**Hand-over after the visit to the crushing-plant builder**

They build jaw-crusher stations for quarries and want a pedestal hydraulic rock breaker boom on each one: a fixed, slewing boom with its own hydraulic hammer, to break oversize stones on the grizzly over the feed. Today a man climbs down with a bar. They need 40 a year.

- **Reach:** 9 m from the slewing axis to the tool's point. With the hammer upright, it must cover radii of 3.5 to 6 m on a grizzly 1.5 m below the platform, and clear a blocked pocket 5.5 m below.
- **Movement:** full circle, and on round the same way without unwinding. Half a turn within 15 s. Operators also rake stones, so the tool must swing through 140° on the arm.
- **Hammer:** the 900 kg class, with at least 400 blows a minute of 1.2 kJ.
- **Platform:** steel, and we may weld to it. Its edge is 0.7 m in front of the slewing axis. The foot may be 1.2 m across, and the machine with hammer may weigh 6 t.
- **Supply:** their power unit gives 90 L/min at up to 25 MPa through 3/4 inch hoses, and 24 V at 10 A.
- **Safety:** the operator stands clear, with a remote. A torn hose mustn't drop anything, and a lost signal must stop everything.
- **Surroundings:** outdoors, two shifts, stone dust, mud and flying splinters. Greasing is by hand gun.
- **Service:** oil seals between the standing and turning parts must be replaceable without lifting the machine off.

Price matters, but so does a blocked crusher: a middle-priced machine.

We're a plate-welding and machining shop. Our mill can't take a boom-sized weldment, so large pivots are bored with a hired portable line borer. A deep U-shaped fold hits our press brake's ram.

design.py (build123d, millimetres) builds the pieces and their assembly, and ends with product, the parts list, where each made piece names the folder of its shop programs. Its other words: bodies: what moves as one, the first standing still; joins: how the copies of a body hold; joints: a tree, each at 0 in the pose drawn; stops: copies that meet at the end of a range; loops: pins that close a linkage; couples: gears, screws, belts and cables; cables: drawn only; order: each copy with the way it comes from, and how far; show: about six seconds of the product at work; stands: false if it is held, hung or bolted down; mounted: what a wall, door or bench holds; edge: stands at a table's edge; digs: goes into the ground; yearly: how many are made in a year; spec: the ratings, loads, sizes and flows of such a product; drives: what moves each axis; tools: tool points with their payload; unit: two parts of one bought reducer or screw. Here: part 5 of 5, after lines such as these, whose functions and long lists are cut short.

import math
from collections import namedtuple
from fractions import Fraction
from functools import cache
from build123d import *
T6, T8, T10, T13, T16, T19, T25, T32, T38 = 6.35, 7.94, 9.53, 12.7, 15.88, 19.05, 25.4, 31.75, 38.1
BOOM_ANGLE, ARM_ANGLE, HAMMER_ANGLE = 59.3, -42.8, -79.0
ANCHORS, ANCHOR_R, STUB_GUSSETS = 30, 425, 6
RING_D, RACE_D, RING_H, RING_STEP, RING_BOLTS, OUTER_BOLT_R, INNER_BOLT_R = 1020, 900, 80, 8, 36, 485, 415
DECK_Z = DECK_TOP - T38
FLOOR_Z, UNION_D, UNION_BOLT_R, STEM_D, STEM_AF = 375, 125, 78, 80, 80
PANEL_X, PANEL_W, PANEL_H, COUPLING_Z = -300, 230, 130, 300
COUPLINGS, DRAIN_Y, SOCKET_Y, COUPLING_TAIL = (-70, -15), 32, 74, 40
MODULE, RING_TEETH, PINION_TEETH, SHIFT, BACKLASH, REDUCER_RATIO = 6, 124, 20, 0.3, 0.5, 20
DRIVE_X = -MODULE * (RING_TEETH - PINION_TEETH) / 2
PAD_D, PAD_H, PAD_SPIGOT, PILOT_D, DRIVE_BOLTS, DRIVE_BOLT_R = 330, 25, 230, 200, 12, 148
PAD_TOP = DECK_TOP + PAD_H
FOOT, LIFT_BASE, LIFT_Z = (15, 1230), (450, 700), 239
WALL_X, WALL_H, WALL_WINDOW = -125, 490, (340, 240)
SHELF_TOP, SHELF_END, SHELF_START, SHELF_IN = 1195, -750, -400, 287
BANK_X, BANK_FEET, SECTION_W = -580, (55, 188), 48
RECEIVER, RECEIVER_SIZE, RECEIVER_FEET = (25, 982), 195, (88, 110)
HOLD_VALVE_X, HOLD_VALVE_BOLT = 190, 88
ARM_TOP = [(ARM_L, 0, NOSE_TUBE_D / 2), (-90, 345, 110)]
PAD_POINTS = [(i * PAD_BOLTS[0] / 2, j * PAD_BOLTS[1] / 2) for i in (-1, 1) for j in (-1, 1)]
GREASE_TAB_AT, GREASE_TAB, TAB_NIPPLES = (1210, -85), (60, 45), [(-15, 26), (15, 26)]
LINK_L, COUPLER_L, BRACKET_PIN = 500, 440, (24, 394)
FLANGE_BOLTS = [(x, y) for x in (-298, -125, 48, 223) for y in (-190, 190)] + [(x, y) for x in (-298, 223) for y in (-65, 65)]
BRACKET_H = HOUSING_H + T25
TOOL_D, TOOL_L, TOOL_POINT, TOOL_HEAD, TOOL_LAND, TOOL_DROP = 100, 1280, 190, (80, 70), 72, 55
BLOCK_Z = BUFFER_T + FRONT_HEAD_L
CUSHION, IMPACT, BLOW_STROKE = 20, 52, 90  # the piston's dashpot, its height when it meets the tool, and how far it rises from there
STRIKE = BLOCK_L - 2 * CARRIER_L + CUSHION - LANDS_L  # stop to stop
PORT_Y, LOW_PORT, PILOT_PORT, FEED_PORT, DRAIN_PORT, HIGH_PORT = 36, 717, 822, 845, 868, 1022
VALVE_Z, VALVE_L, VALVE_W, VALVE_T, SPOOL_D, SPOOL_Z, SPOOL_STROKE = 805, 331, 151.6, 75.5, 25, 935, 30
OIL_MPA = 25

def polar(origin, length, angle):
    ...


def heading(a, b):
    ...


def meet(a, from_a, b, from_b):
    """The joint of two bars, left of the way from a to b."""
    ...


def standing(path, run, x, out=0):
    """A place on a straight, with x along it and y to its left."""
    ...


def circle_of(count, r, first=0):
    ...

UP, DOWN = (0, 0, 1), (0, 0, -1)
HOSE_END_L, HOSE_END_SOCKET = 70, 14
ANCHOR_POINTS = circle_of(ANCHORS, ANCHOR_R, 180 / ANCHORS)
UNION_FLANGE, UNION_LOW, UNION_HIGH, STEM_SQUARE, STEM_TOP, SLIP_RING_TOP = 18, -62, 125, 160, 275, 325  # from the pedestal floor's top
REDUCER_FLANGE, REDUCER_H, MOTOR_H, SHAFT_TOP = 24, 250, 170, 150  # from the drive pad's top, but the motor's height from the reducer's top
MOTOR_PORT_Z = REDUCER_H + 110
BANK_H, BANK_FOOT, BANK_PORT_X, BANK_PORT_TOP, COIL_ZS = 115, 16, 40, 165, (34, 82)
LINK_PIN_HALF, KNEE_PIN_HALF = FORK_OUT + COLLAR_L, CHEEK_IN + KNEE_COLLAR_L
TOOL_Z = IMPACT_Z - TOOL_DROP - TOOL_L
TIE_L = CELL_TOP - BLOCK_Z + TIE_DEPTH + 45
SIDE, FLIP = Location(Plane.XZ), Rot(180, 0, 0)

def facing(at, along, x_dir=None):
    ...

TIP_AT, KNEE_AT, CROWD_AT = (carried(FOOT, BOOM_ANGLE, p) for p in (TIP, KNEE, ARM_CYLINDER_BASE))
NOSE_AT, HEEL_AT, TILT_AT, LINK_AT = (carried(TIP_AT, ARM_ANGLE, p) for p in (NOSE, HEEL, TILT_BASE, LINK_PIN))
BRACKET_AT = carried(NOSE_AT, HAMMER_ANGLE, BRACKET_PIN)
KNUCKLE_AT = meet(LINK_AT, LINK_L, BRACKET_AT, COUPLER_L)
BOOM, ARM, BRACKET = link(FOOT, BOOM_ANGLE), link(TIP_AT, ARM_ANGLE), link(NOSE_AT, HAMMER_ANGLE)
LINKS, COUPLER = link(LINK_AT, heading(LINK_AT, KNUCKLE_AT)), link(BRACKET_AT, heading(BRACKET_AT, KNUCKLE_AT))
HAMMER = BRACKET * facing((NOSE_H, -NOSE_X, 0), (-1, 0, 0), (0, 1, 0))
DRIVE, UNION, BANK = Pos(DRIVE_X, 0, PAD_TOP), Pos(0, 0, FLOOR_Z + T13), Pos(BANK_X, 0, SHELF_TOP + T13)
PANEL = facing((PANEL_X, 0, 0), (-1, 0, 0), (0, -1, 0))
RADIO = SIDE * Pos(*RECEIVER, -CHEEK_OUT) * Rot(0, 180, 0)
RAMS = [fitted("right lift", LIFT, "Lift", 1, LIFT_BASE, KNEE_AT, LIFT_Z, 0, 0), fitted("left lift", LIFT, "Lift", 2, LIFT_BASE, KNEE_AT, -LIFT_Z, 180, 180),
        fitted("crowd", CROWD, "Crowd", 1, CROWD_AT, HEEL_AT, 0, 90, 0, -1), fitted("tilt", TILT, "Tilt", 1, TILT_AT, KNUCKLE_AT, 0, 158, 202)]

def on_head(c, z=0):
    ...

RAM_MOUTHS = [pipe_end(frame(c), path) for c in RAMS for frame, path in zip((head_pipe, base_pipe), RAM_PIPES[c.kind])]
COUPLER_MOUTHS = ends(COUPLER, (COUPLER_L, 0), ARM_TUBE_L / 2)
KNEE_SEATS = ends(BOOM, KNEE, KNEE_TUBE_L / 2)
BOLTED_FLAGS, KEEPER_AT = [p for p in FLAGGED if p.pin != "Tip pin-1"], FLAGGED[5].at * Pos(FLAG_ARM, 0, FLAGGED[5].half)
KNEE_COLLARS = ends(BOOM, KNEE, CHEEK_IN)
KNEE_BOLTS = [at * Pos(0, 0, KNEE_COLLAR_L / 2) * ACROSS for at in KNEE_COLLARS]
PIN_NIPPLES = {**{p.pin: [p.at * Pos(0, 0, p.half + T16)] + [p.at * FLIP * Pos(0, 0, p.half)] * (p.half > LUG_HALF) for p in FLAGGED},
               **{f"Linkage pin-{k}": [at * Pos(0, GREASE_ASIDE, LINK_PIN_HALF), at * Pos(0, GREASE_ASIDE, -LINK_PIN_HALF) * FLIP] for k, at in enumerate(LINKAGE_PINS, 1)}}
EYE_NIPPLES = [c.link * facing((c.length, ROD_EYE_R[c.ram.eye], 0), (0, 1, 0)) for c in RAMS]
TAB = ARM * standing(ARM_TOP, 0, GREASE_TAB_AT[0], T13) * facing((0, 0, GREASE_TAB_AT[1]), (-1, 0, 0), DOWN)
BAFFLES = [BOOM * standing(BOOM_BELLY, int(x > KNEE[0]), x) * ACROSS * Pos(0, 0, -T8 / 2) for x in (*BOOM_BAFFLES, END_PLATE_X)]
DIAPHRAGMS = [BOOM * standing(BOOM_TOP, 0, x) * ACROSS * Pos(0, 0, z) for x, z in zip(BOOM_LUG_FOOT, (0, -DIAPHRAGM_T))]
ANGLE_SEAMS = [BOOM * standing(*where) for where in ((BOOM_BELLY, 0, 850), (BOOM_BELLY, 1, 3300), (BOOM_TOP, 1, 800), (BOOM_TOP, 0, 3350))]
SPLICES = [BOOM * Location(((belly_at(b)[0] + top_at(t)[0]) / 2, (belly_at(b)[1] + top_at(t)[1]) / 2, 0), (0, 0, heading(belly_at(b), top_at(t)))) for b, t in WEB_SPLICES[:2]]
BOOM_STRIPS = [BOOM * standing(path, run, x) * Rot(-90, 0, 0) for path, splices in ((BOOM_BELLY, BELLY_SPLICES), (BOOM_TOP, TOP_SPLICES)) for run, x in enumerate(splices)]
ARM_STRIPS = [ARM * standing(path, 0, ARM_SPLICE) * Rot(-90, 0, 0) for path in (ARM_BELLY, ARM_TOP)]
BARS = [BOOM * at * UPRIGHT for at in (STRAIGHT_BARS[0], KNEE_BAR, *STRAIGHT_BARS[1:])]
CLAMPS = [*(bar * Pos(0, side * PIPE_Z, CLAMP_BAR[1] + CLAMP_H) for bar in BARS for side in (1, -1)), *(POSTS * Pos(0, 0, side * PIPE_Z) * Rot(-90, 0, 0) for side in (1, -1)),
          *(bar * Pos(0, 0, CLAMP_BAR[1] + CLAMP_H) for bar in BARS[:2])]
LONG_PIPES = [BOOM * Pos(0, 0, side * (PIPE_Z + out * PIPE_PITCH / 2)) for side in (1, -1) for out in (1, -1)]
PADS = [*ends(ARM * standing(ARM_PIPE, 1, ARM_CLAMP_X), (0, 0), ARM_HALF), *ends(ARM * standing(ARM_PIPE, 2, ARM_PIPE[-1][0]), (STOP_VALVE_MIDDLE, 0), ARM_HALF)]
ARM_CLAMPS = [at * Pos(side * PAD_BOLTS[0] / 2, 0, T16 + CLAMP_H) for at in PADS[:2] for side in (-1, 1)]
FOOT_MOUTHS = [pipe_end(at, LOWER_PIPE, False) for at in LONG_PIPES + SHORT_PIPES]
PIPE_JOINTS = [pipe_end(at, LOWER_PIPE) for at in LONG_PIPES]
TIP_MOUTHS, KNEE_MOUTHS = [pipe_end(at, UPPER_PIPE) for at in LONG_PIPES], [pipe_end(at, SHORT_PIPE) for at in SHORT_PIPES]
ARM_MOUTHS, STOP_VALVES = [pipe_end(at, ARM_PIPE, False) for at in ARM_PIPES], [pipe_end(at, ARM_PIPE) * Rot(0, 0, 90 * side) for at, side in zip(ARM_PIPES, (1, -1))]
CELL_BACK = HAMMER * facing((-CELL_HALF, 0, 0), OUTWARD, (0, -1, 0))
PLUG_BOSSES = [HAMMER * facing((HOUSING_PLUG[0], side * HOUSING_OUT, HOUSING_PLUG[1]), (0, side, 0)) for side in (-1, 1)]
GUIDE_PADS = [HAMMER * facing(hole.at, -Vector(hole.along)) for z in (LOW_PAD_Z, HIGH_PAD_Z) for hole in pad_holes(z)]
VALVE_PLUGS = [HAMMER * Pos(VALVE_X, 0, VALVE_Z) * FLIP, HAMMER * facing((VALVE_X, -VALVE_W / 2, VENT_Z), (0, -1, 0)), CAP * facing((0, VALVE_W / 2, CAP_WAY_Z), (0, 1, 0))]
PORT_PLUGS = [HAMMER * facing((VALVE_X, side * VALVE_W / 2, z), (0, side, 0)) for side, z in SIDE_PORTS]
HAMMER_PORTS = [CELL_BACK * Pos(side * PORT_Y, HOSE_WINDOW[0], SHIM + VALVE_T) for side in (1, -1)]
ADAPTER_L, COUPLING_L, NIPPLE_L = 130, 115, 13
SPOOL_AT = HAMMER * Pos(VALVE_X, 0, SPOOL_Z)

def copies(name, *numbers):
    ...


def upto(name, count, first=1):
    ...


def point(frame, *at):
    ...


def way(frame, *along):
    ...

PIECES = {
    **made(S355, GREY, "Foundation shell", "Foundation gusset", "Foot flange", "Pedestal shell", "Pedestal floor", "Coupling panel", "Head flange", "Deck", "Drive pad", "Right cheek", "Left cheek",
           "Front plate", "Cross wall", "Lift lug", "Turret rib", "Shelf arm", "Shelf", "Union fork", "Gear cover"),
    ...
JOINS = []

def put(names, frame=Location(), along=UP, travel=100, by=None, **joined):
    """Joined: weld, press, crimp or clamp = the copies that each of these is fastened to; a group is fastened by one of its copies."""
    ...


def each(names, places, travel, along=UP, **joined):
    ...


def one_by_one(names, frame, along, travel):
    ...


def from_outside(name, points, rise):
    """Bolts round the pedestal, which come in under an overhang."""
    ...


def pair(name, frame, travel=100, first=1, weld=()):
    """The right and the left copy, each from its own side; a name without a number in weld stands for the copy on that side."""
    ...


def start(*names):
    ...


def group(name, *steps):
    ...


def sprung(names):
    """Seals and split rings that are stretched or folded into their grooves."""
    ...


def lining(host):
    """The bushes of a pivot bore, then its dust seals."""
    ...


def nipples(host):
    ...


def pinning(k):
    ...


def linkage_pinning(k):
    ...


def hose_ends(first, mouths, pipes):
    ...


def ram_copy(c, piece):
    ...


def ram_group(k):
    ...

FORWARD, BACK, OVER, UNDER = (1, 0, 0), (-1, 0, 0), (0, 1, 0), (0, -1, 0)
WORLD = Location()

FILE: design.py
PEDESTAL_STEPS = [
    start("Foundation shell-1"), put(upto("Foundation gusset", STUB_GUSSETS), travel=150, weld=["Foundation shell-1"]),
    put("Foot flange-1", weld=["Foundation shell-1", *upto("Foundation gusset", STUB_GUSSETS)]),
    group("pedestal", start("Pedestal shell-1"), put("Pedestal floor-1", weld=["Pedestal shell-1"]), put("Coupling panel-1", WORLD, DOWN, 180, weld=["Pedestal floor-1"]),
          put("Foot flange-2", WORLD, DOWN, weld=["Pedestal shell-1"]), put("Head flange-1", weld=["Pedestal shell-1"]),
          put(["Union body-1", "Union stem-1"], travel=250), put(upto("Union bolt", 4), travel=130)),
    put("@pedestal"), *from_outside("Anchor bolt", ANCHOR_POINTS, 92), put(upto("Anchor nut", ANCHORS), WORLD, DOWN, 30),
    put([*upto("Supply coupling", 2), "Drain coupling-1", "Control socket-1"], PANEL, UP, 120), put(["Slewing inner ring-1", "Slewing outer ring-1"], travel=350),
    *(step for name, drop in (("Ring washer", -5), ("Inner ring bolt", -75)) for step in from_outside(name, circle_of(RING_BOLTS, INNER_BOLT_R), drop))]

TURRET_STEPS = [
    group("turret", start("Deck-1"), put("Drive pad-1", weld=["Deck-1"]), put("Cross wall-1", weld=["Deck-1"]), put("Front plate-1", weld=["Deck-1"]),
          put(upto("Lift lug", 2), WORLD, FORWARD, weld=["Deck-1", "Front plate-1"]), *pair("Turret boss", SIDE, first=5, weld=["Lift lug"]),
          put("Right cheek-1", SIDE, UP, weld=["Deck-1", "Cross wall-1", "Front plate-1"]), put("Left cheek-1", SIDE, DOWN, weld=["Deck-1", "Cross wall-1", "Front plate-1"]),
          *(put(name, SIDE, (0, 0, side), weld=[cheek, *more]) for k, side, cheek in ((1, 1, "Right cheek-1"), (2, -1, "Left cheek-1"))
            for name, more in ((f"Turret rib-{k}", ["Deck-1"]), (f"Turret boss-{k}", []), (f"Turret boss-{k + 2}", []))),
          put("Shelf arm-1", WORLD, BACK, weld=["Right cheek-1"]), put("Shelf arm-2", WORLD, BACK, weld=["Left cheek-1"]), put("Shelf-1", weld=upto("Shelf arm", 2))),
    put("@turret", travel=250), *from_outside("Outer ring bolt", circle_of(RING_BOLTS, OUTER_BOLT_R), -105),
    *({"put": [name], "path": [[0, 0, 192], [0, -500, 0]]} for name in ("Union gasket-1", "Union fork-1")), put(upto("Union bolt", 6, 5), travel=35),
    put("Cover gasket-1", travel=20), put("Gear cover-1", travel=20), put(upto("Cover screw", 4), travel=25), put("Holding valve-1", WORLD, FORWARD, 400), put(upto("Holding valve bolt", 2), travel=112),
    group("slew drive", start("Slew reducer-1", "Slew motor-1", "Slew rotor-1", "Slew shaft-1"), put("Pinion-1", WORLD, DOWN),
          put("Pinion keeper-1", WORLD, DOWN), put("Pinion bolt-1", WORLD, DOWN)),
    {"put": ["@slew drive"], "path": [[0, 0, 173], [-700, 0, 0]]}, *one_by_one(upto("Drive screw", DRIVE_BOLTS), WORLD, UP, 50),
    put("Valve bank-1"), put(upto("Bank bolt", 4), travel=35), put("Radio receiver-1", SIDE, DOWN), put(upto("Receiver screw", 4), SIDE, DOWN, 25),
    put("Nameplate-1", SIDE), put(upto("Nameplate screw", 2), SIDE, UP, 15)]

BELLIES, TOPS = ([f"Boom {length} {plate}-1" for length in ("foot", "knee", "upper")] for plate in ("belly", "top"))
WEBS = [["Boom foot web-1", "Boom left foot web-1"], upto("Boom knee web", 2), ["Boom upper web-1", "Boom left upper web-1"]]


def splicing(webs, onto, travel, weld):
    """A right and a left web, each from its own side, butt welded to the web before it."""
    return [put(web, BOOM, (0, 0, side), travel, weld=[*weld, before]) for web, before, side in zip(webs, onto, (1, -1))]


def backing(seam, along, travel):
    """A seam's two backing angles, which reach in under the knee's top."""
    return [put(f"Backing angle-{2 * seam + k}", ANGLE_SEAMS[seam], along, travel, weld=[web]) for k, web in enumerate(WEBS[2 * (seam % 2)], 1)]


LOWER_PIPES, UPPER_PIPES, FEED_PIPES = upto("Boom pipe", len(LONG_PIPES)), upto("Boom upper pipe", len(LONG_PIPES)), upto("Crowd feed pipe", 2)
BOOM_STEPS = [  # The knee is built on its back, so that its diaphragms are welded from both sides before the belly shuts it
    group("knee belly", start(BELLIES[1]), *each(copies("Boom flange strip", 1, 2), BOOM_STRIPS, 20, weld=[BELLIES[1]])),

    group("boom", start(TOPS[1]), *each(copies("Boom flange strip", 3, 4), BOOM_STRIPS[2:], 20, weld=[TOPS[1]]), *pair("Boom knee web", BOOM, weld=[TOPS[1]]),
          *each(["Boom lug baffle-1", "Boom knee baffle-1"], DIAPHRAGMS, 650, OVER, weld=[TOPS[1], *WEBS[1]]), put("Knee tube-1", BOOM, UP, 420, weld=WEBS[1]),
          put("Boom lower baffle-1", BAFFLES[1], UNDER, 650, weld=WEBS[1]),
          put("@knee belly", BOOM, UNDER, weld=[*WEBS[1], "Boom lower baffle-1", "Boom knee baffle-1"], by=BELLIES[1]),
          put(BELLIES[0], BOOM, (-1, -1, 0), weld=[BELLIES[1]]), put(BELLIES[2], BOOM, (1, -1, 0), weld=[BELLIES[1]]), put("Foot tube-1", BOOM, OVER, weld=[BELLIES[0]]),
          *splicing(WEBS[0], WEBS[1], 200, [BELLIES[0], "Foot tube-1"]),
          *splicing(WEBS[2], WEBS[1], 100, [BELLIES[2]]), *splicing(upto("Fork plate", 2), WEBS[2], 100, [BELLIES[2]]),
          *backing(0, (-1, 1, 0), 700), *backing(1, (3, 5, 0), 700),
          *(put(f"Splice strip-{k + 1}", SPLICES[k // 2], (1, 3 if k < 2 else -3, 0), 950, weld=[WEBS[1][k % 2]]) for k in range(4)),
          *(put(f"Boom {name} baffle-1", BAFFLES[k], OVER, 650, weld=[BELLIES[k], *WEBS[k]]) for name, k in (("foot", 0), ("upper", 2))),
          put("Boom end plate-1", BAFFLES[3], OVER, 300, weld=[BELLIES[2], *upto("Fork plate", 2)]), *backing(2, FORWARD, 300), *backing(3, BACK, 250),
          put(TOPS[0], BOOM, (-1, 1, 0), weld=[*WEBS[0], TOPS[1], "Foot tube-1"]),
          put(TOPS[2], BOOM, (1, 1, 0), weld=[*WEBS[2], *upto("Fork plate", 2), TOPS[1], "Boom end plate-1"]),
          *(put(f"Foot doubler-{k + 1}", BOOM, (0, 0, side), 150, weld=[WEBS[0][k], "Foot tube-1"]) for k, side in enumerate((1, -1))),
          *pair("Knee ring", BOOM, weld=["Boom knee web", "Knee tube-1"]), *pair("Fork doubler", BOOM, weld=["Fork plate"]),
          *pair("Fork boss", BOOM, weld=["Fork plate", "Fork doubler"]), put(upto("Keeper block", 2), KEEPER_AT, weld=["Fork doubler-2"]),
          put([*upto("Boom lug", 2), "Boom hoist eye-1"], BOOM, OVER, weld=[TOPS[1]]), *pair("Pin boss", BOOM, weld=["Boom lug"]),
          put(upto("Lamp stud", 3), BOOM, UP, weld=WEBS[1][:1]),
          *(put(f"Clamp bar-{k + 1}", at, weld=[TOPS[top]]) for k, (at, top) in enumerate(zip(BARS, (0, 1, 1, 2)))), *pair("Clamp post", BOOM, weld=["Fork doubler"]),
          *lining("Foot tube-1"), *each(upto("Knee bush", 2), KNEE_SEATS, 80, press=["Knee tube-1"]), *lining("Knee tube-1"), *nipples("Knee tube-1")),
    put("@boom", travel=300), *pinning(0),
    *ram_group(0), put("@right lift cylinder", WORLD, FORWARD, 500), *pinning(1), *ram_group(1), put("@left lift cylinder", WORLD, FORWARD, 500), *pinning(2),
    put("Knee pin-1", BOOM, UP, round(2 * KNEE_PIN_HALF + 10)), *each(upto("Knee collar", 2), KNEE_COLLARS, 50), *each(upto("Knee bolt", 2), KNEE_BOLTS, 135), *each(upto("Knee nut", 2), KNEE_BOLTS, 25, DOWN)]

ARM_WEBS = upto("Arm web", 2)
ARM_STEPS = [  # The arm is built on its back, so that its baffles are welded under the lugs before the belly shuts it
    group("arm", start("Arm heel plate-1"), *each(upto("Arm flange strip", 2), ARM_STRIPS, 20, weld=["Arm heel plate-1"]),
          put("Arm heel baffle-1", ARM, UP, 270, weld=["Arm heel plate-1"]),
          put("Arm top-1", ARM, (1, 4, 0), weld=["Arm heel plate-1"]), put("Nose tube-1", ARM, UNDER, weld=["Arm top-1"]),
          *pair("Arm web", ARM, weld=["Arm top-1", "Arm heel plate-1", "Arm heel baffle-1", "Nose tube-1"]),
          put("Pivot tube-1", ARM, UP, 270, weld=ARM_WEBS), put("Link tube-1", ARM, UP, 270, weld=ARM_WEBS),
          put(["Arm rear baffle-1", "Arm front baffle-1"], ARM * standing(ARM_TOP, 0, 0), OVER, 550, weld=["Arm top-1", *ARM_WEBS]),
          put("Arm belly-1", ARM, (1, -4, 0), weld=[*ARM_WEBS, "Arm heel plate-1", "Nose tube-1"]),
          *pair("Nose doubler", ARM, weld=["Arm web", "Nose tube-1"]), *pair("Pivot doubler", ARM, weld=["Arm web", "Pivot tube-1"]),
          put(upto("Heel lug", 2), ARM, BACK, 200, weld=["Arm heel plate-1"]), *pair("Pin boss", ARM, first=3, weld=["Heel lug"]),
          put(upto("Tilt lug", 2), ARM, OVER, weld=["Arm top-1", "Arm heel plate-1"]), *pair("Small pin boss", ARM, weld=["Tilt lug"]),
          put(upto("Wear strip", 3), ARM, UNDER, weld=["Arm belly-1"]), *pair("Clamp pad", ARM, weld=["Arm web"]), *pair("Clamp pad", ARM, first=3, weld=["Arm web"]),
          put("Grease tab-1", TAB, OVER, weld=["Arm top-1"]), *nipples("Grease tab-1"),
          *lining("Pivot tube-1"), *lining("Nose tube-1"), *lining("Link tube-1"),
          *each(upto("Arm clamp seat", 4), ARM_CLAMPS, 30), *pair("Arm pipe", ARM), *each(upto("Arm clamp cap", 4), ARM_CLAMPS, 30),
          *hose_ends(2 * len(FOOT_MOUTHS) + 1, ARM_MOUTHS, upto("Arm pipe", 2)), *(put(f"Stop valve-{k}", at, UP, 90, crimp=[f"Arm pipe-{k}"]) for k, at in enumerate(STOP_VALVES, 1)),
          *each(upto("Clamp bolt", len(CLAMPS) + len(PADS) * len(PAD_POINTS), len(CLAMPS) + 1), [at for at in PADS for _ in PAD_POINTS], 60)),
    put("@arm", BOOM, FORWARD, 300), *pinning(5),
    *ram_group(2), put("@crowd cylinder", RAMS[2].link, OVER, 250), *pinning(3), *pinning(4),
    *ram_group(3), put("@tilt cylinder", RAMS[3].link, OVER, 250), *pinning(6),
    group("coupler", start("Link tube-2"), put("Coupler web-1", COUPLER, FORWARD, weld=["Link tube-2"]), put(upto("Coupler leg", 2), COUPLER, FORWARD, 200, weld=["Link tube-2", "Coupler web-1"]),
          *(put(f"Coupler tube-{k}", COUPLER, FORWARD, weld=[f"Coupler leg-{k}"]) for k in (1, 2)), *lining("Link tube-2"),
          *(step for k, at in enumerate(COUPLER_MOUTHS, 1) for step in (put(f"Coupler bush-{k}", at, press=[f"Coupler tube-{k}"]), *lining(f"Coupler tube-{k}")))),
    *(step for k, side in ((1, 1), (2, -1)) for step in (group(f"side link {k}", start(f"Side link-{k}"), put(copies("Link boss", k, k + 2), LINKS, (0, 0, side), weld=[f"Side link-{k}"])), put(f"@side link {k}", LINKS, (0, 0, side)))),
    *linkage_pinning(0), put("@coupler", COUPLER, BACK, 150), *linkage_pinning(1)]

HALVES = ["Right housing half-1", "Left housing half-1"]
BOX = [*HALVES, "Housing back-1"]
HAMMER_STEPS = [
    group("nose carrier", start("Nose seal carrier-1"), sprung([*upto("Nose seal", 2), *upto("Carrier O-ring", 2)])),
    group("tail carrier", start("Tail seal carrier-1"), sprung([*upto("Tail seal", 2), *upto("Carrier O-ring", 4, 3)])),
    group("block", start("Cylinder block-1"), put(upto("Gallery plug", 2), HAMMER, DOWN, 25), put("Gallery plug-3", HAMMER, UP, 25), put(upto("Drain plug", 2), CELL_BACK, UP, 12),
          put("@nose carrier", HAMMER, DOWN, 90), put("Hammer piston-1", HAMMER, UP, 720), put("@tail carrier", HAMMER, UP, 90)),
    group("valve cap", start("Valve cap-1"), put("Valve plug-3", VALVE_PLUGS[2], UP, 15), put("Bias pin-1", HAMMER, DOWN, 20, press=["Valve cap-1"])),
    group("sleeve", start("Valve sleeve-1"), sprung(["Sleeve O-ring-1"])),
    group("valve", start("Valve case-1"), *each(upto("Valve plug", 2), VALVE_PLUGS, 15), *each(upto("Port plug", 2), PORT_PLUGS, 18),
          put("Spool seat-1", HAMMER, UP, 215), put("@sleeve", HAMMER, UP, 215, by="Valve sleeve-1", press=["Valve case-1"]), put("Valve spool-1", HAMMER, UP, 215),
          put("Cap shim-1", HAMMER, UP, 10), sprung(upto("Port O-ring", 5, 3)), put("@valve cap", HAMMER, UP, 65), put(upto("Cap screw", 4), HAMMER, UP, 50)),
    group("power cell", start("Front head-1"), put("Lower tool bush-1", HAMMER, DOWN, 130, press=["Front head-1"]), put("Thrust bush-1", HAMMER, UP, 300, press=["Front head-1"]),
          put("Thrust spacer-1", HAMMER, UP, 50), put("@block", HAMMER, UP, 180), put("Gas O-ring-1", HAMMER, UP, 20), put("Back head-1", HAMMER), put(upto("Tie stud", 4), HAMMER, UP, TIE_L), put(upto("Tie nut", 4), HAMMER, UP, 50),
          put(["Gas valve-1", "Accumulator O-ring-1"], CELL_BACK, UP, 30), put("Accumulator-1", CELL_BACK, UP, 30), put(upto("Accumulator screw", 6), CELL_BACK, UP, 95),
          put("Port shim-1", CELL_BACK, UP, 10), sprung([*upto("Port O-ring", 2), *upto("Pilot O-ring", 2)]), put("@valve", CELL_BACK), put(upto("Valve screw", 6), CELL_BACK, UP, 95),
          *nipples("Front head-1"), *each(upto("Guide pad", 8), GUIDE_PADS, 20, press=["Front head-1"]), *each([*upto("Guide pad", 14, 9), *upto("Back pad", 2)], GUIDE_PADS[8:], 20, press=["Back head-1"]), put("Top buffer-1", HAMMER)),
    group("bracket", start("Bracket base-1"), put(upto("Bracket rib", 2), HAMMER, weld=["Bracket base-1"]), *pair("Bracket ear", BRACKET, weld=["Bracket base-1", *upto("Bracket rib", 2)]),
          *pair("Ear doubler", BRACKET, weld=["Bracket ear"]), *(put(copies("Bracket gusset", 2 * k - 1, 2 * k), BRACKET, (0, 0, side), weld=["Bracket base-1", f"Bracket ear-{k}"]) for k, side in ((1, 1), (2, -1))),
          *(step for first in (1, 3) for step in pair("Bracket boss", BRACKET, first=first, weld=["Bracket ear", "Ear doubler"]))),
    group("hammer", start(HALVES[0]), put(HALVES[1], HAMMER, OVER, weld=HALVES[:1]), put("Housing back-1", HAMMER, BACK, 200, weld=HALVES), put("Housing sole-1", HAMMER, DOWN, weld=BOX), put("Housing flange-1", HAMMER, weld=BOX),
          *(put(copies("Housing gusset", *numbers), HAMMER, DOWN, 20, weld=[half, "Housing flange-1"]) for half, numbers in zip(HALVES, ((1, 2, 3, 7), (4, 5, 6, 8)))),
          *(put(f"Plug boss-{k + 1}", at, UP, 20, weld=[HALVES[k]]) for k, at in enumerate(PLUG_BOSSES)), put("Hoist eye-1", HAMMER, BACK, weld=["Housing back-1"]),
          put("Right wear band-1", HAMMER, (1, -1, 0), weld=[HALVES[0], "Housing sole-1"]), put("Left wear band-1", HAMMER, (1, 1, 0), weld=[HALVES[1], "Housing sole-1", "Right wear band-1"]),
          put("Bottom buffer-1", HAMMER, UP, 1500), put("@power cell", HAMMER, UP, 1500), put("@bracket", HAMMER),
          *one_by_one(upto("Flange bolt", len(FLANGE_BOLTS)), HAMMER, UP, 95), *one_by_one(upto("Flange nut", len(FLANGE_BOLTS)), HAMMER, DOWN, 42),
          *each(upto("Service plug", 2), PLUG_BOSSES, 30), put(upto("Hammer adapter", 2), CELL_BACK, UP, 80),
          put("Tool-1", HAMMER, DOWN, 550), put(upto("Tool retainer", 2), HAMMER, FORWARD, 260), put(upto("Stop pin", 2), HAMMER, UNDER, 280, press=["Front head-1"])),
    put("@hammer", HAMMER, DOWN, 200), *linkage_pinning(2), *linkage_pinning(3)]


def pipe_run(k):
    union, at = f"Pipe union-{k + 1}", PIPE_JOINTS[k]
    return [group(f"pipe run {k + 1}", start(union), put(LOWER_PIPES[k], at, DOWN, 20, crimp=[union]), put(UPPER_PIPES[k], at, UP, 20, crimp=[union])), put(f"@pipe run {k + 1}", BOOM, OVER)]


PIPE_STEPS = [*each(upto("Clamp seat", len(CLAMPS)), CLAMPS, 30), *(step for k in range(len(LONG_PIPES)) for step in pipe_run(k)), *one_by_one(FEED_PIPES, BOOM, OVER, 100),
              *each(upto("Clamp cap", len(CLAMPS)), CLAMPS, 30), *each(upto("Clamp bolt", len(CLAMPS)), CLAMPS, 60),
              *hose_ends(1, FOOT_MOUTHS + TIP_MOUTHS + KNEE_MOUTHS, LOWER_PIPES + FEED_PIPES + UPPER_PIPES + FEED_PIPES)]


# What moves as one

def members(steps):
    """All copies that these steps put, those of their groups too."""
    return [name for step in steps for name in (members(step["steps"]) if "group" in step else step["put"]) if name[0] != "@"]


def built(steps, *groups):
    return members([step for step in steps if step.get("group") in groups])


ORDER = [*PEDESTAL_STEPS, *TURRET_STEPS, *BOOM_STEPS, *ARM_STEPS, *HAMMER_STEPS, *PIPE_STEPS]


def pin_set(k):
    return members(pinning(k))


def less(names, others):
    return [name for name in names if name not in others]


PINION = ["Slew shaft-1", "Pinion-1", "Pinion keeper-1", "Pinion bolt-1"]
BODIES = {
    "base": less(members(PEDESTAL_STEPS), ["Union stem-1", "Slewing outer ring-1"]),
    "turret": [*less(members(TURRET_STEPS), [*PINION, "Slew rotor-1"]), "Union stem-1", "Slewing outer ring-1", *pin_set(0), *pin_set(1), *pin_set(2)],
    "pinion": PINION, "slew rotor": ["Slew rotor-1"],
    "boom": [*built(ORDER, "knee belly", "boom"), *members(PIPE_STEPS), *pin_set(3), *pin_set(5), "Knee pin-1", *upto("Knee collar", 2), *upto("Knee bolt", 2), *upto("Knee nut", 2)],
    "arm": [*built(ORDER, "arm"), *pin_set(4), *pin_set(6)],
    "links": [*built(ORDER, "side link 1", "side link 2"), *members(linkage_pinning(0) + linkage_pinning(1))], "coupler": built(ORDER, "coupler"),
    "hammer": less([*members(HAMMER_STEPS)], ["Hammer piston-1", "Tool-1", "Valve spool-1"]), "piston": ["Hammer piston-1"], "tool": ["Tool-1"], "spool": ["Valve spool-1"],
    **{f"{c.name} barrel": built(ORDER, f"{c.name} cylinder", f"{c.name} gland") for c in RAMS}, **{f"{c.name} rod": built(ORDER, f"{c.name} rod", f"{c.name} piston") for c in RAMS}}


# Ranges: the cylinders' stroke ends are the stops

def opening(corner, a, b, span):
    """The angle at a corner, when its two arms' ends lie span apart."""
    p, q = math.dist(corner, a), math.dist(corner, b)
    return math.degrees(math.acos((p * p + q * q - span * span) / (2 * p * q)))


def bracket_turn(length):
    knuckle = meet(TILT_AT, length, LINK_AT, LINK_L)
    turn = heading(NOSE_AT, meet(knuckle, COUPLER_L, NOSE_AT, math.hypot(*BRACKET_PIN))) - heading(NOSE_AT, BRACKET_AT)
    return (turn + 180) % 360 - 180


def swing(c, angle):
    low, high = sorted(angle(length) - angle(c.length) for length in (c.ram.closed, c.ram.closed + c.ram.stroke))
    return [math.ceil(low * 10) / 10, math.floor(high * 10) / 10]


def hinge(name, on, moves, at, **more):
    return {"name": name, "type": "hinge", "on": on, "moves": moves, "at": point(SIDE, *at), "axis": [0, -1, 0], **more}


def slide(name, on, moves, frame, span, **more):
    return {"name": name, "type": "slide", "on": on, "moves": moves, "at": point(frame), "axis": way(frame, *UP), "range": span, **more}


def stroke(c):
    return [round(c.ram.closed - c.length, 2), round(c.ram.closed + c.ram.stroke - c.length, 2)]


RAM_ENDS = [("turret", "boom"), ("turret", "boom"), ("boom", "arm"), ("arm", "links")]
JOINTS = [
    {"name": "slew", "type": "hinge", "on": "base", "moves": "turret", "at": [0, 0, DECK_Z], "axis": UP, "range": [-180, 180]},
    {"name": "pinion", "type": "hinge", "on": "turret", "moves": "pinion", "at": point(DRIVE), "axis": UP},
    {"name": "slew rotor", "type": "hinge", "on": "turret", "moves": "slew rotor", "at": point(DRIVE, 0, 0, REDUCER_H), "axis": UP},
    hinge("boom", "turret", "boom", FOOT, range=swing(RAMS[0], lambda length: opening(FOOT, LIFT_BASE, KNEE_AT, length))),
    hinge("arm", "boom", "arm", TIP_AT, range=swing(RAMS[2], lambda length: -opening(TIP_AT, CROWD_AT, HEEL_AT, length))),
    hinge("tilt", "arm", "hammer", NOSE_AT, range=swing(RAMS[3], bracket_turn)),
    hinge("links", "arm", "links", LINK_AT), hinge("coupler", "hammer", "coupler", BRACKET_AT),
    *({**hinge(f"{c.name} barrel", on, f"{c.name} barrel", FOOT), "at": point(c.link)} for c, (on, _) in zip(RAMS, RAM_ENDS)),
    *(slide(f"{c.name} cylinder", f"{c.name} barrel", f"{c.name} rod", on_head(c), stroke(c)) for c in RAMS),
    slide("strike", "hammer", "piston", HAMMER * Pos(0, 0, BLOCK_Z), [0, STRIKE], holds_by="load"),  # oil and nitrogen shuttle it by themselves
    slide("tool", "hammer", "tool", HAMMER, [0, TOOL_DROP], after={"strike": STRIKE}, holds_by="load"),  # the rock pushes it in, and it lifts the piston out of its dashpot
    slide("spool", "hammer", "spool", SPOOL_AT, [0, SPOOL_STROKE], holds_by="load")]
STOPS = [
    *({"joint": f"{c.name} cylinder", "at": at, "between": between} for c in RAMS for at, between in zip(stroke(c), ([ram_copy(c, "piston"), ram_copy(c, "base")], [ram_copy(c, "piston"), ram_copy(c, "gland")]))),
    {"joint": "strike", "at": 0, "between": ["Hammer piston-1", "Nose seal carrier-1"]}, {"joint": "strike", "at": STRIKE, "between": ["Hammer piston-1", "Tail seal carrier-1"]},
    {"joint": "tool", "at": 0, "between": ["Tool-1", "Tool retainer-1"]}, {"joint": "tool", "at": TOOL_DROP, "between": ["Tool-1", "Thrust bush-1"]},
    {"joint": "spool", "at": 0, "between": ["Valve spool-1", "Spool seat-1"]}, {"joint": "spool", "at": SPOOL_STROKE, "between": ["Valve spool-1", "Bias pin-1"]}]


def ram_drive(joint, c, count, pulls, longest_lever, speed):
    """Torque the way that lifts the hammer: rated on the mean lever, peak on the longest (in metres)."""
    force = count * OIL_MPA * math.pi * (c.ram.bore**2 - pulls * c.ram.rod**2) / 4
    low, high = next(j["range"] for j in JOINTS if j["name"] == joint)
    rated, peak = (round(force * lever, -3) for lever in (c.ram.stroke / 1000 / math.radians(high - low), longest_lever))
    return {"joint": joint, "by": [ram_copy(c, "barrel"), ram_copy(c, "piston")], "rated": rated, "peak": peak, "speed": speed}


# Hoses and leads

def cable(d, first, *through, finish="black rubber"):
    """From one port to another, each (body, place with z out of the port), by way of (body, point)."""
    *between, last = through
    spots = [first[1].position, *(Vector(at) for _, at in between), last[1].position]
    middle = [[body, [round(v, 1) for v in here], [round(v, 3) for v in ((after - here).normalized() + (here - before).normalized()).normalized()]]
              for (body, _), before, here, after in zip(between, spots, spots[1:], spots[2:])]
    return {"d": d, "finish": finish, "through": [[first[0], point(first[1]), way(first[1], *UP)], *middle, [last[0], point(last[1]), way(last[1], *DOWN)]]}


def mouth(body, at, length=HOSE_END_L):
    return body, at * Pos(0, 0, length)


def port(body, at, along):
    return body, facing(at, along)


def bank_port(section, side):
    return mouth("turret", BANK * Pos(side * BANK_PORT_X, section * SECTION_W), BANK_PORT_TOP)


def via(body, frame, *points):
    return [(body, point(frame, *at)) for at in points]


def on_turret(*points):
    return via("turret", WORLD, *points)


HAMMER_HOSE, RAM_HOSE, SMALL_HOSE, DRAIN_HOSE, LEAD, GREASE_LINE = 30, 25, 20, 14, 8, 8
ARCH = [(-760, 1590), (-985, 1800), (-1020, 2040), (-850, 2200), (-610, 2120)]  # from the valve bank up to the boom's pipes
ARCH_MIDDLE = (-760, 1920)


def boom_hose(section, side, foot, d):
    y = point(FOOT_MOUTHS[foot])[1]
    spread = [math.copysign(17, y) + (y - math.copysign(17, y)) * share for share in (0.1, 0.1, 0.2, 0.5, 0.85)]
    arch = [(*polar(ARCH_MIDDLE, math.dist(ARCH_MIDDLE, p) + 32 * section, heading(ARCH_MIDDLE, p)), across) for p, across in zip(ARCH, spread)]
    points = [(x, across, z) for x, z, across in arch]
    return cable(d, bank_port(section, side), *on_turret(*points[:3]), *via("boom", WORLD, *points[3:]), mouth("boom", FOOT_MOUTHS[foot]))


def tip_hoses(k, side):
    """Over the arm's pivot: to the tilt cylinder, and to the hammer's pipe."""
    return [cable(RAM_HOSE, mouth("boom", TIP_MOUTHS[2 * k]), *via("boom", ARM, (-170, 55, 200 * side)),
                  *via("arm", ARM, *((x, y, z * side) for x, y, z in ((20, 75, 225), (246, -25, 225), (464, -77, 225), (668, -25, 235), (820, 120, 265), (885, 320, 285)))), mouth("tilt barrel", RAM_MOUTHS[7 - k])),
            cable(HAMMER_HOSE, mouth("boom", TIP_MOUTHS[2 * k + 1]), *via("boom", ARM, (-150, 75, 160 * side)),
                  *via("arm", ARM, *((x, y, z * side) for x, y, z in ((20, 105, 185), (150, 15, 180), (345, -145, 170), (530, -223, 160), (730, -156, 155)))), mouth("arm", ARM_MOUTHS[k]))]


def hammer_hose(k, side):
    return cable(HAMMER_HOSE, mouth("arm", STOP_VALVES[k], 136), *via("arm", ARM, (1790, -40, 175 * side), (2015, -375, 215 * side), (2190, -615, 190 * side)),
                 *via("hammer", ARM, (2400, -715, 140 * side), (2640, -690, 85 * side), (2890, -625, 45 * side)), mouth("hammer", HAMMER_PORTS[k], ADAPTER_L))


def lift_hose(k, y, z):
    """Bowed forward, a quarter longer than its span with the boom down."""
    across, bow = point(RAM_MOUTHS[k])[1], (590, 520)[k % 2]
    return cable(SMALL_HOSE, mouth(f"{RAMS[k // 2].name} barrel", RAM_MOUTHS[k]), *on_turret((bow, (2 * across + y) / 3, 775), (bow - 30, (across + 3 * y) / 4, 660), (380, y, z + 8)),
                 port("turret", (HOLD_VALVE_X + 40, y, z), FORWARD))


def union_hose(side):
    """From the valve bank's end plate down beside the slew drive, and in through the cross wall."""
    points = ((-435, 185, 1510), (-325, 235, 1330), (-325, 240, 950), (-260, 190, 740), (WALL_X + T25 / 2, 128, 680))
    return cable(HAMMER_HOSE, bank_port(3 * side, 1), *on_turret(*((x, side * y, z) for x, y, z in points)), port("turret", (-10, side * STEM_AF / 2, STEM_PORT_Z), (-1, side, 0)))


def coupling_tail(y):
    return "base", PANEL * Pos(y, COUPLING_Z, T16 - COUPLING_TAIL) * FLIP


def knee_grease_line(k, side):
    return cable(GREASE_LINE, mouth(f"{RAMS[k].name} rod", EYE_NIPPLES[k], NIPPLE_L), *via("boom", BOOM, (1830, 980, 225 * side), (1750, 1070, 205 * side)), ("boom", BARS[1] * Pos(0, side * 195) * FLIP))


def to_tab(k):
    """Along the arm's top, into the back of a nipple's hole."""
    x, y = TAB_NIPPLES[k]
    return [*via("arm", TAB, (x, 10, -560), (x, 10, -200)), ("arm", TAB * Pos(x, y) * FLIP)]


STEM_PORT_Z, UNION_PORT_Z = 630, 348
RECEIVER_PLUG = RADIO * facing((0, -RECEIVER_SIZE / 2 - 92, 45), UNDER)
COIL_X = BANK_X + 165

# Supply: oil at 25 MPa and 90 L/min, with return and drain, and 24 V 10 A come from the power unit to the pedestal's couplings and socket, and pass the rotary union.
# The 24 V rail, fused at 10 A in the power unit, feeds the radio receiver, whose drivers work the two coils of each valve section (0.85 A each, a two-core lead to each): slew, tilt, hammer, crowd and lift.
# The stop button on the remote, or loss of its signal, opens the receiver's stop relay: the spools centre and the slew brake, which its own oil lifts, falls in.
# Counterbalance valves hold the loads without creep: the lift's on the deck, those of crowd and tilt on their sections. Each cylinder's steel pipes end in hose-burst valves.
# Stops on the spools hold the slew to 25 L/min, the tilt to 50 L/min, and lift and crowd to 50 L/min inward, by coil or by lever; each burst valve is set about 1.4 times or more over the most that its port lets out.
CABLES = [
    boom_hose(-1, 1, 0, RAM_HOSE), boom_hose(-1, -1, 2, RAM_HOSE), boom_hose(0, 1, 1, HAMMER_HOSE), boom_hose(0, -1, 3, HAMMER_HOSE), boom_hose(1, 1, 4, RAM_HOSE), boom_hose(1, -1, 5, RAM_HOSE),
    cable(RAM_HOSE, mouth("boom", KNEE_MOUTHS[0]), *via("boom", BOOM, (1980, 1285, 20), (2150, 1385, 12), (2400, 1270, 4)), mouth("crowd barrel", RAM_MOUTHS[5])),
    cable(RAM_HOSE, mouth("boom", KNEE_MOUTHS[1]), *via("boom", BOOM, (1990, 1285, -35), (2180, 1385, -70), (2560, 1265, -135)), mouth("crowd barrel", RAM_MOUTHS[4])),
    *tip_hoses(0, 1), *tip_hoses(1, -1), hammer_hose(0, 1), hammer_hose(1, -1),
    lift_hose(0, -30, 625), lift_hose(1, -65, 600), lift_hose(2, 30, 625), lift_hose(3, 65, 600),
    *(cable(SMALL_HOSE, bank_port(2, side), *on_turret((-455, 125 + 12 * side, 1500 - 20 * side), (-320, 170 + 15 * side, 1300), (-250, 175 + 15 * side, 960), (WALL_X + T25 / 2, 110, 800 + 15 * side), (10, 90, 700 + 15 * side)),
            port("turret", (HOLD_VALVE_X - 40, 45, 615 + 15 * side), BACK)) for side in (-1, 1)),
    *(cable(SMALL_HOSE, bank_port(-2, side), *on_turret((-455, -125 - 12 * side, 1500 - 20 * side), (-330, -175 - 15 * side, 1300), (-380, -220 - 15 * side, 1060)),
            port("turret", (DRIVE_X - 112, -65, PAD_TOP + MOTOR_PORT_Z - 15 * side), UNDER)) for side in (-1, 1)),
    union_hose(1), union_hose(-1),
    cable(DRAIN_HOSE, bank_port(-3, -1), *on_turret((-690, -175, 1470), (-775, -215, 1330), (-740, -235, 1150), (-520, -235, 1030), (-380, -190, 850), (-200, -90, 790), (-125, -40, 715)),
          port("turret", (-STEM_AF / 2, -15, STEM_PORT_Z + 20), BACK)),
    cable(DRAIN_HOSE, bank_port(3, -1), *on_turret((-585, 170, 1470), (-400, 110, 1460), (-325, 30, 1250)), port("turret", (DRIVE_X, 0, PAD_TOP + REDUCER_H + MOTOR_H), UP)),
    knee_grease_line(0, 1), knee_grease_line(1, -1),
    cable(GREASE_LINE, mouth("crowd rod", EYE_NIPPLES[2], NIPPLE_L), *via("arm", ARM, (-730, 270, 0), (-630, 460, 0), (-390, 620, 0), (-110, 660, -20), (120, 560, -90), (300, 440, -108), (470, 397, -105)), *to_tab(1)),
    cable(GREASE_LINE, mouth("arm", PIN_NIPPLES["Tilt pin-1"][0], NIPPLE_L), *via("arm", ARM, (440, 470, -160), (530, 405, -85)), *to_tab(0)),
    *(cable(d, coupling_tail(y), port("base", (*polar((0, 0), UNION_D / 2, 180 + y / 2), UNION_PORT_Z), (*polar((0, 0), 1, 180 + y / 2), 0)))
      for y, d in ((DRAIN_Y, DRAIN_HOSE), (SOCKET_Y, LEAD))),
    cable(HAMMER_HOSE, coupling_tail(COUPLINGS[0]), *via("base", WORLD, (-190, 130, COUPLING_Z), (-110, 250, 320)), port("base", (*polar((0, 0), UNION_D / 2, 80), UNION_PORT_Z), (*polar((0, 0), 1, 80), 0))),
    cable(HAMMER_HOSE, coupling_tail(COUPLINGS[1]), *via("base", WORLD, (-175, 15, 220), (-85, 10, 140)), port("base", (0, 0, FLOOR_Z + T13 + UNION_LOW), DOWN)),
    cable(LEAD, ("turret", UNION * Pos(0, 0, SLIP_RING_TOP)), *on_turret((10, 90, 810), (15, 280, 735)), ("turret", RECEIVER_PLUG * Pos(8, 0))),
    *(cable(6, ("turret", RECEIVER_PLUG * Pos(-8, 0)), *on_turret((15, 300, 700), (-40, 180, 770), (WALL_X + T25 / 2, 140, 770), (-290, 215, 1000), (-330, 150, 1200)),
            port("turret", (COIL_X, k * SECTION_W, SHELF_TOP + T13 + z), FORWARD)) for k in range(-2, 3) for z in COIL_ZS)]

SLEW_RATIO, MOTOR_NM = RING_TEETH / PINION_TEETH * REDUCER_RATIO, 200  # 63 cm3 at the crossover valves' 22 MPa
BLOW = [{"move": {"strike": IMPACT + BLOW_STROKE, "spool": SPOOL_STROKE}, "seconds": 0.14}, {"move": {"strike": IMPACT, "spool": 0}, "seconds": 0.08}]


def break_rock(slew, boom, arm):
    def plumb(at):
        return {"boom": at, "arm": arm, "tilt": -90 - HAMMER_ANGLE - at - arm}
    return [{"move": {"slew": slew, **plumb(boom + 7), "strike": IMPACT}, "seconds": 1.1}, {"move": plumb(boom), "seconds": 0.5}, {"move": {**plumb(boom - 0.5), "tool": TOOL_DROP}, "seconds": 0.15},
            *BLOW * 3, {"move": {**plumb(boom + 6), "tool": 0}, "seconds": 0.3}]

product = {
    "name": "Pedestal hydraulic rock breaker boom",
    "yearly": 40,
    "pieces": PIECES,
    "bodies": BODIES,
    # Welds are MAG fillet or butt welds, and TIG on the oil pipes. A "crimp" is a cutting ring that its nut drives into the pipe
    "joins": JOINS,
    "joints": JOINTS,
    "stops": STOPS,
    "loops": [*({"between": [f"{c.name} rod", moves], "at": point(c.link, c.length), "axis": [0, -1, 0]} for c, (_, moves) in zip(RAMS, RAM_ENDS)),
              {"between": ["coupler", "links"], "at": point(SIDE, *KNUCKLE_AT), "axis": [0, -1, 0]}],
    "couples": [{"follows": "pinion", "drive": "slew", "ratio": -RING_TEETH / PINION_TEETH, "between": ["Pinion-1", "Slewing inner ring-1"]},
                {"follows": "slew rotor", "drive": "pinion", "ratio": REDUCER_RATIO, "between": ["Slew rotor-1", "Slew shaft-1"], "unit": True}],
    "drives": [{"joint": "slew", "by": ["Slew motor-1", "Slew rotor-1"], "rated": round(0.85 * MOTOR_NM * SLEW_RATIO, -3), "peak": round(MOTOR_NM * SLEW_RATIO, -3), "speed": 18, "brake": True},
               ram_drive("boom", RAMS[0], 2, False, 0.68, 8), ram_drive("arm", RAMS[2], 1, True, 0.63, 15), ram_drive("tilt", RAMS[3], 1, True, 0.41, 25)],
    "tools": [{"on": "Tool-1", "at": point(HAMMER, 0, 0, TOOL_Z), "payload_kg": 0}, {"on": "Bracket base-1", "at": point(HAMMER, 0, 0, BRACKET_H), "payload_kg": 900}],
    "cables": CABLES,
    "order": ORDER,
    "show": [*break_rock(-30, -22, 25), *break_rock(25, -9, -25), {"move": {"slew": 0, "boom": 0, "arm": 0, "tilt": 0, "strike": 0}, "seconds": 0.9}],
    "stands": False,
    "mounted": ["Foundation shell-1", *upto("Foundation gusset", STUB_GUSSETS)],
    "edge": [1, 0, 700],
    "digs": ["Tool-1"],
    "spec": {"grams": 5200000, "volts": 24,
             "loads": [{"in": ram_copy(c, "barrel"), "bar": 10 * OIL_MPA} for c in RAMS],
             "flows": [{"of": "hydraulic oil", "bar": 160, "in": point(HAMMER_PORTS[1], 0, 0, ADAPTER_L - 10), "out": point(CELL_BACK, 0, HIGH_PORT, -30),
                        "open": {"spool": SPOOL_STROKE}, "shut": {"spool": 0}, "bore": 6},
                       {"of": "hydraulic oil", "bar": 10, "in": point(CELL_BACK, 0, HIGH_PORT, -30), "out": point(HAMMER_PORTS[0], 0, 0, ADAPTER_L - 10),
                        "open": {"spool": 0}, "shut": {"spool": SPOOL_STROKE}, "bore": 6}]}}
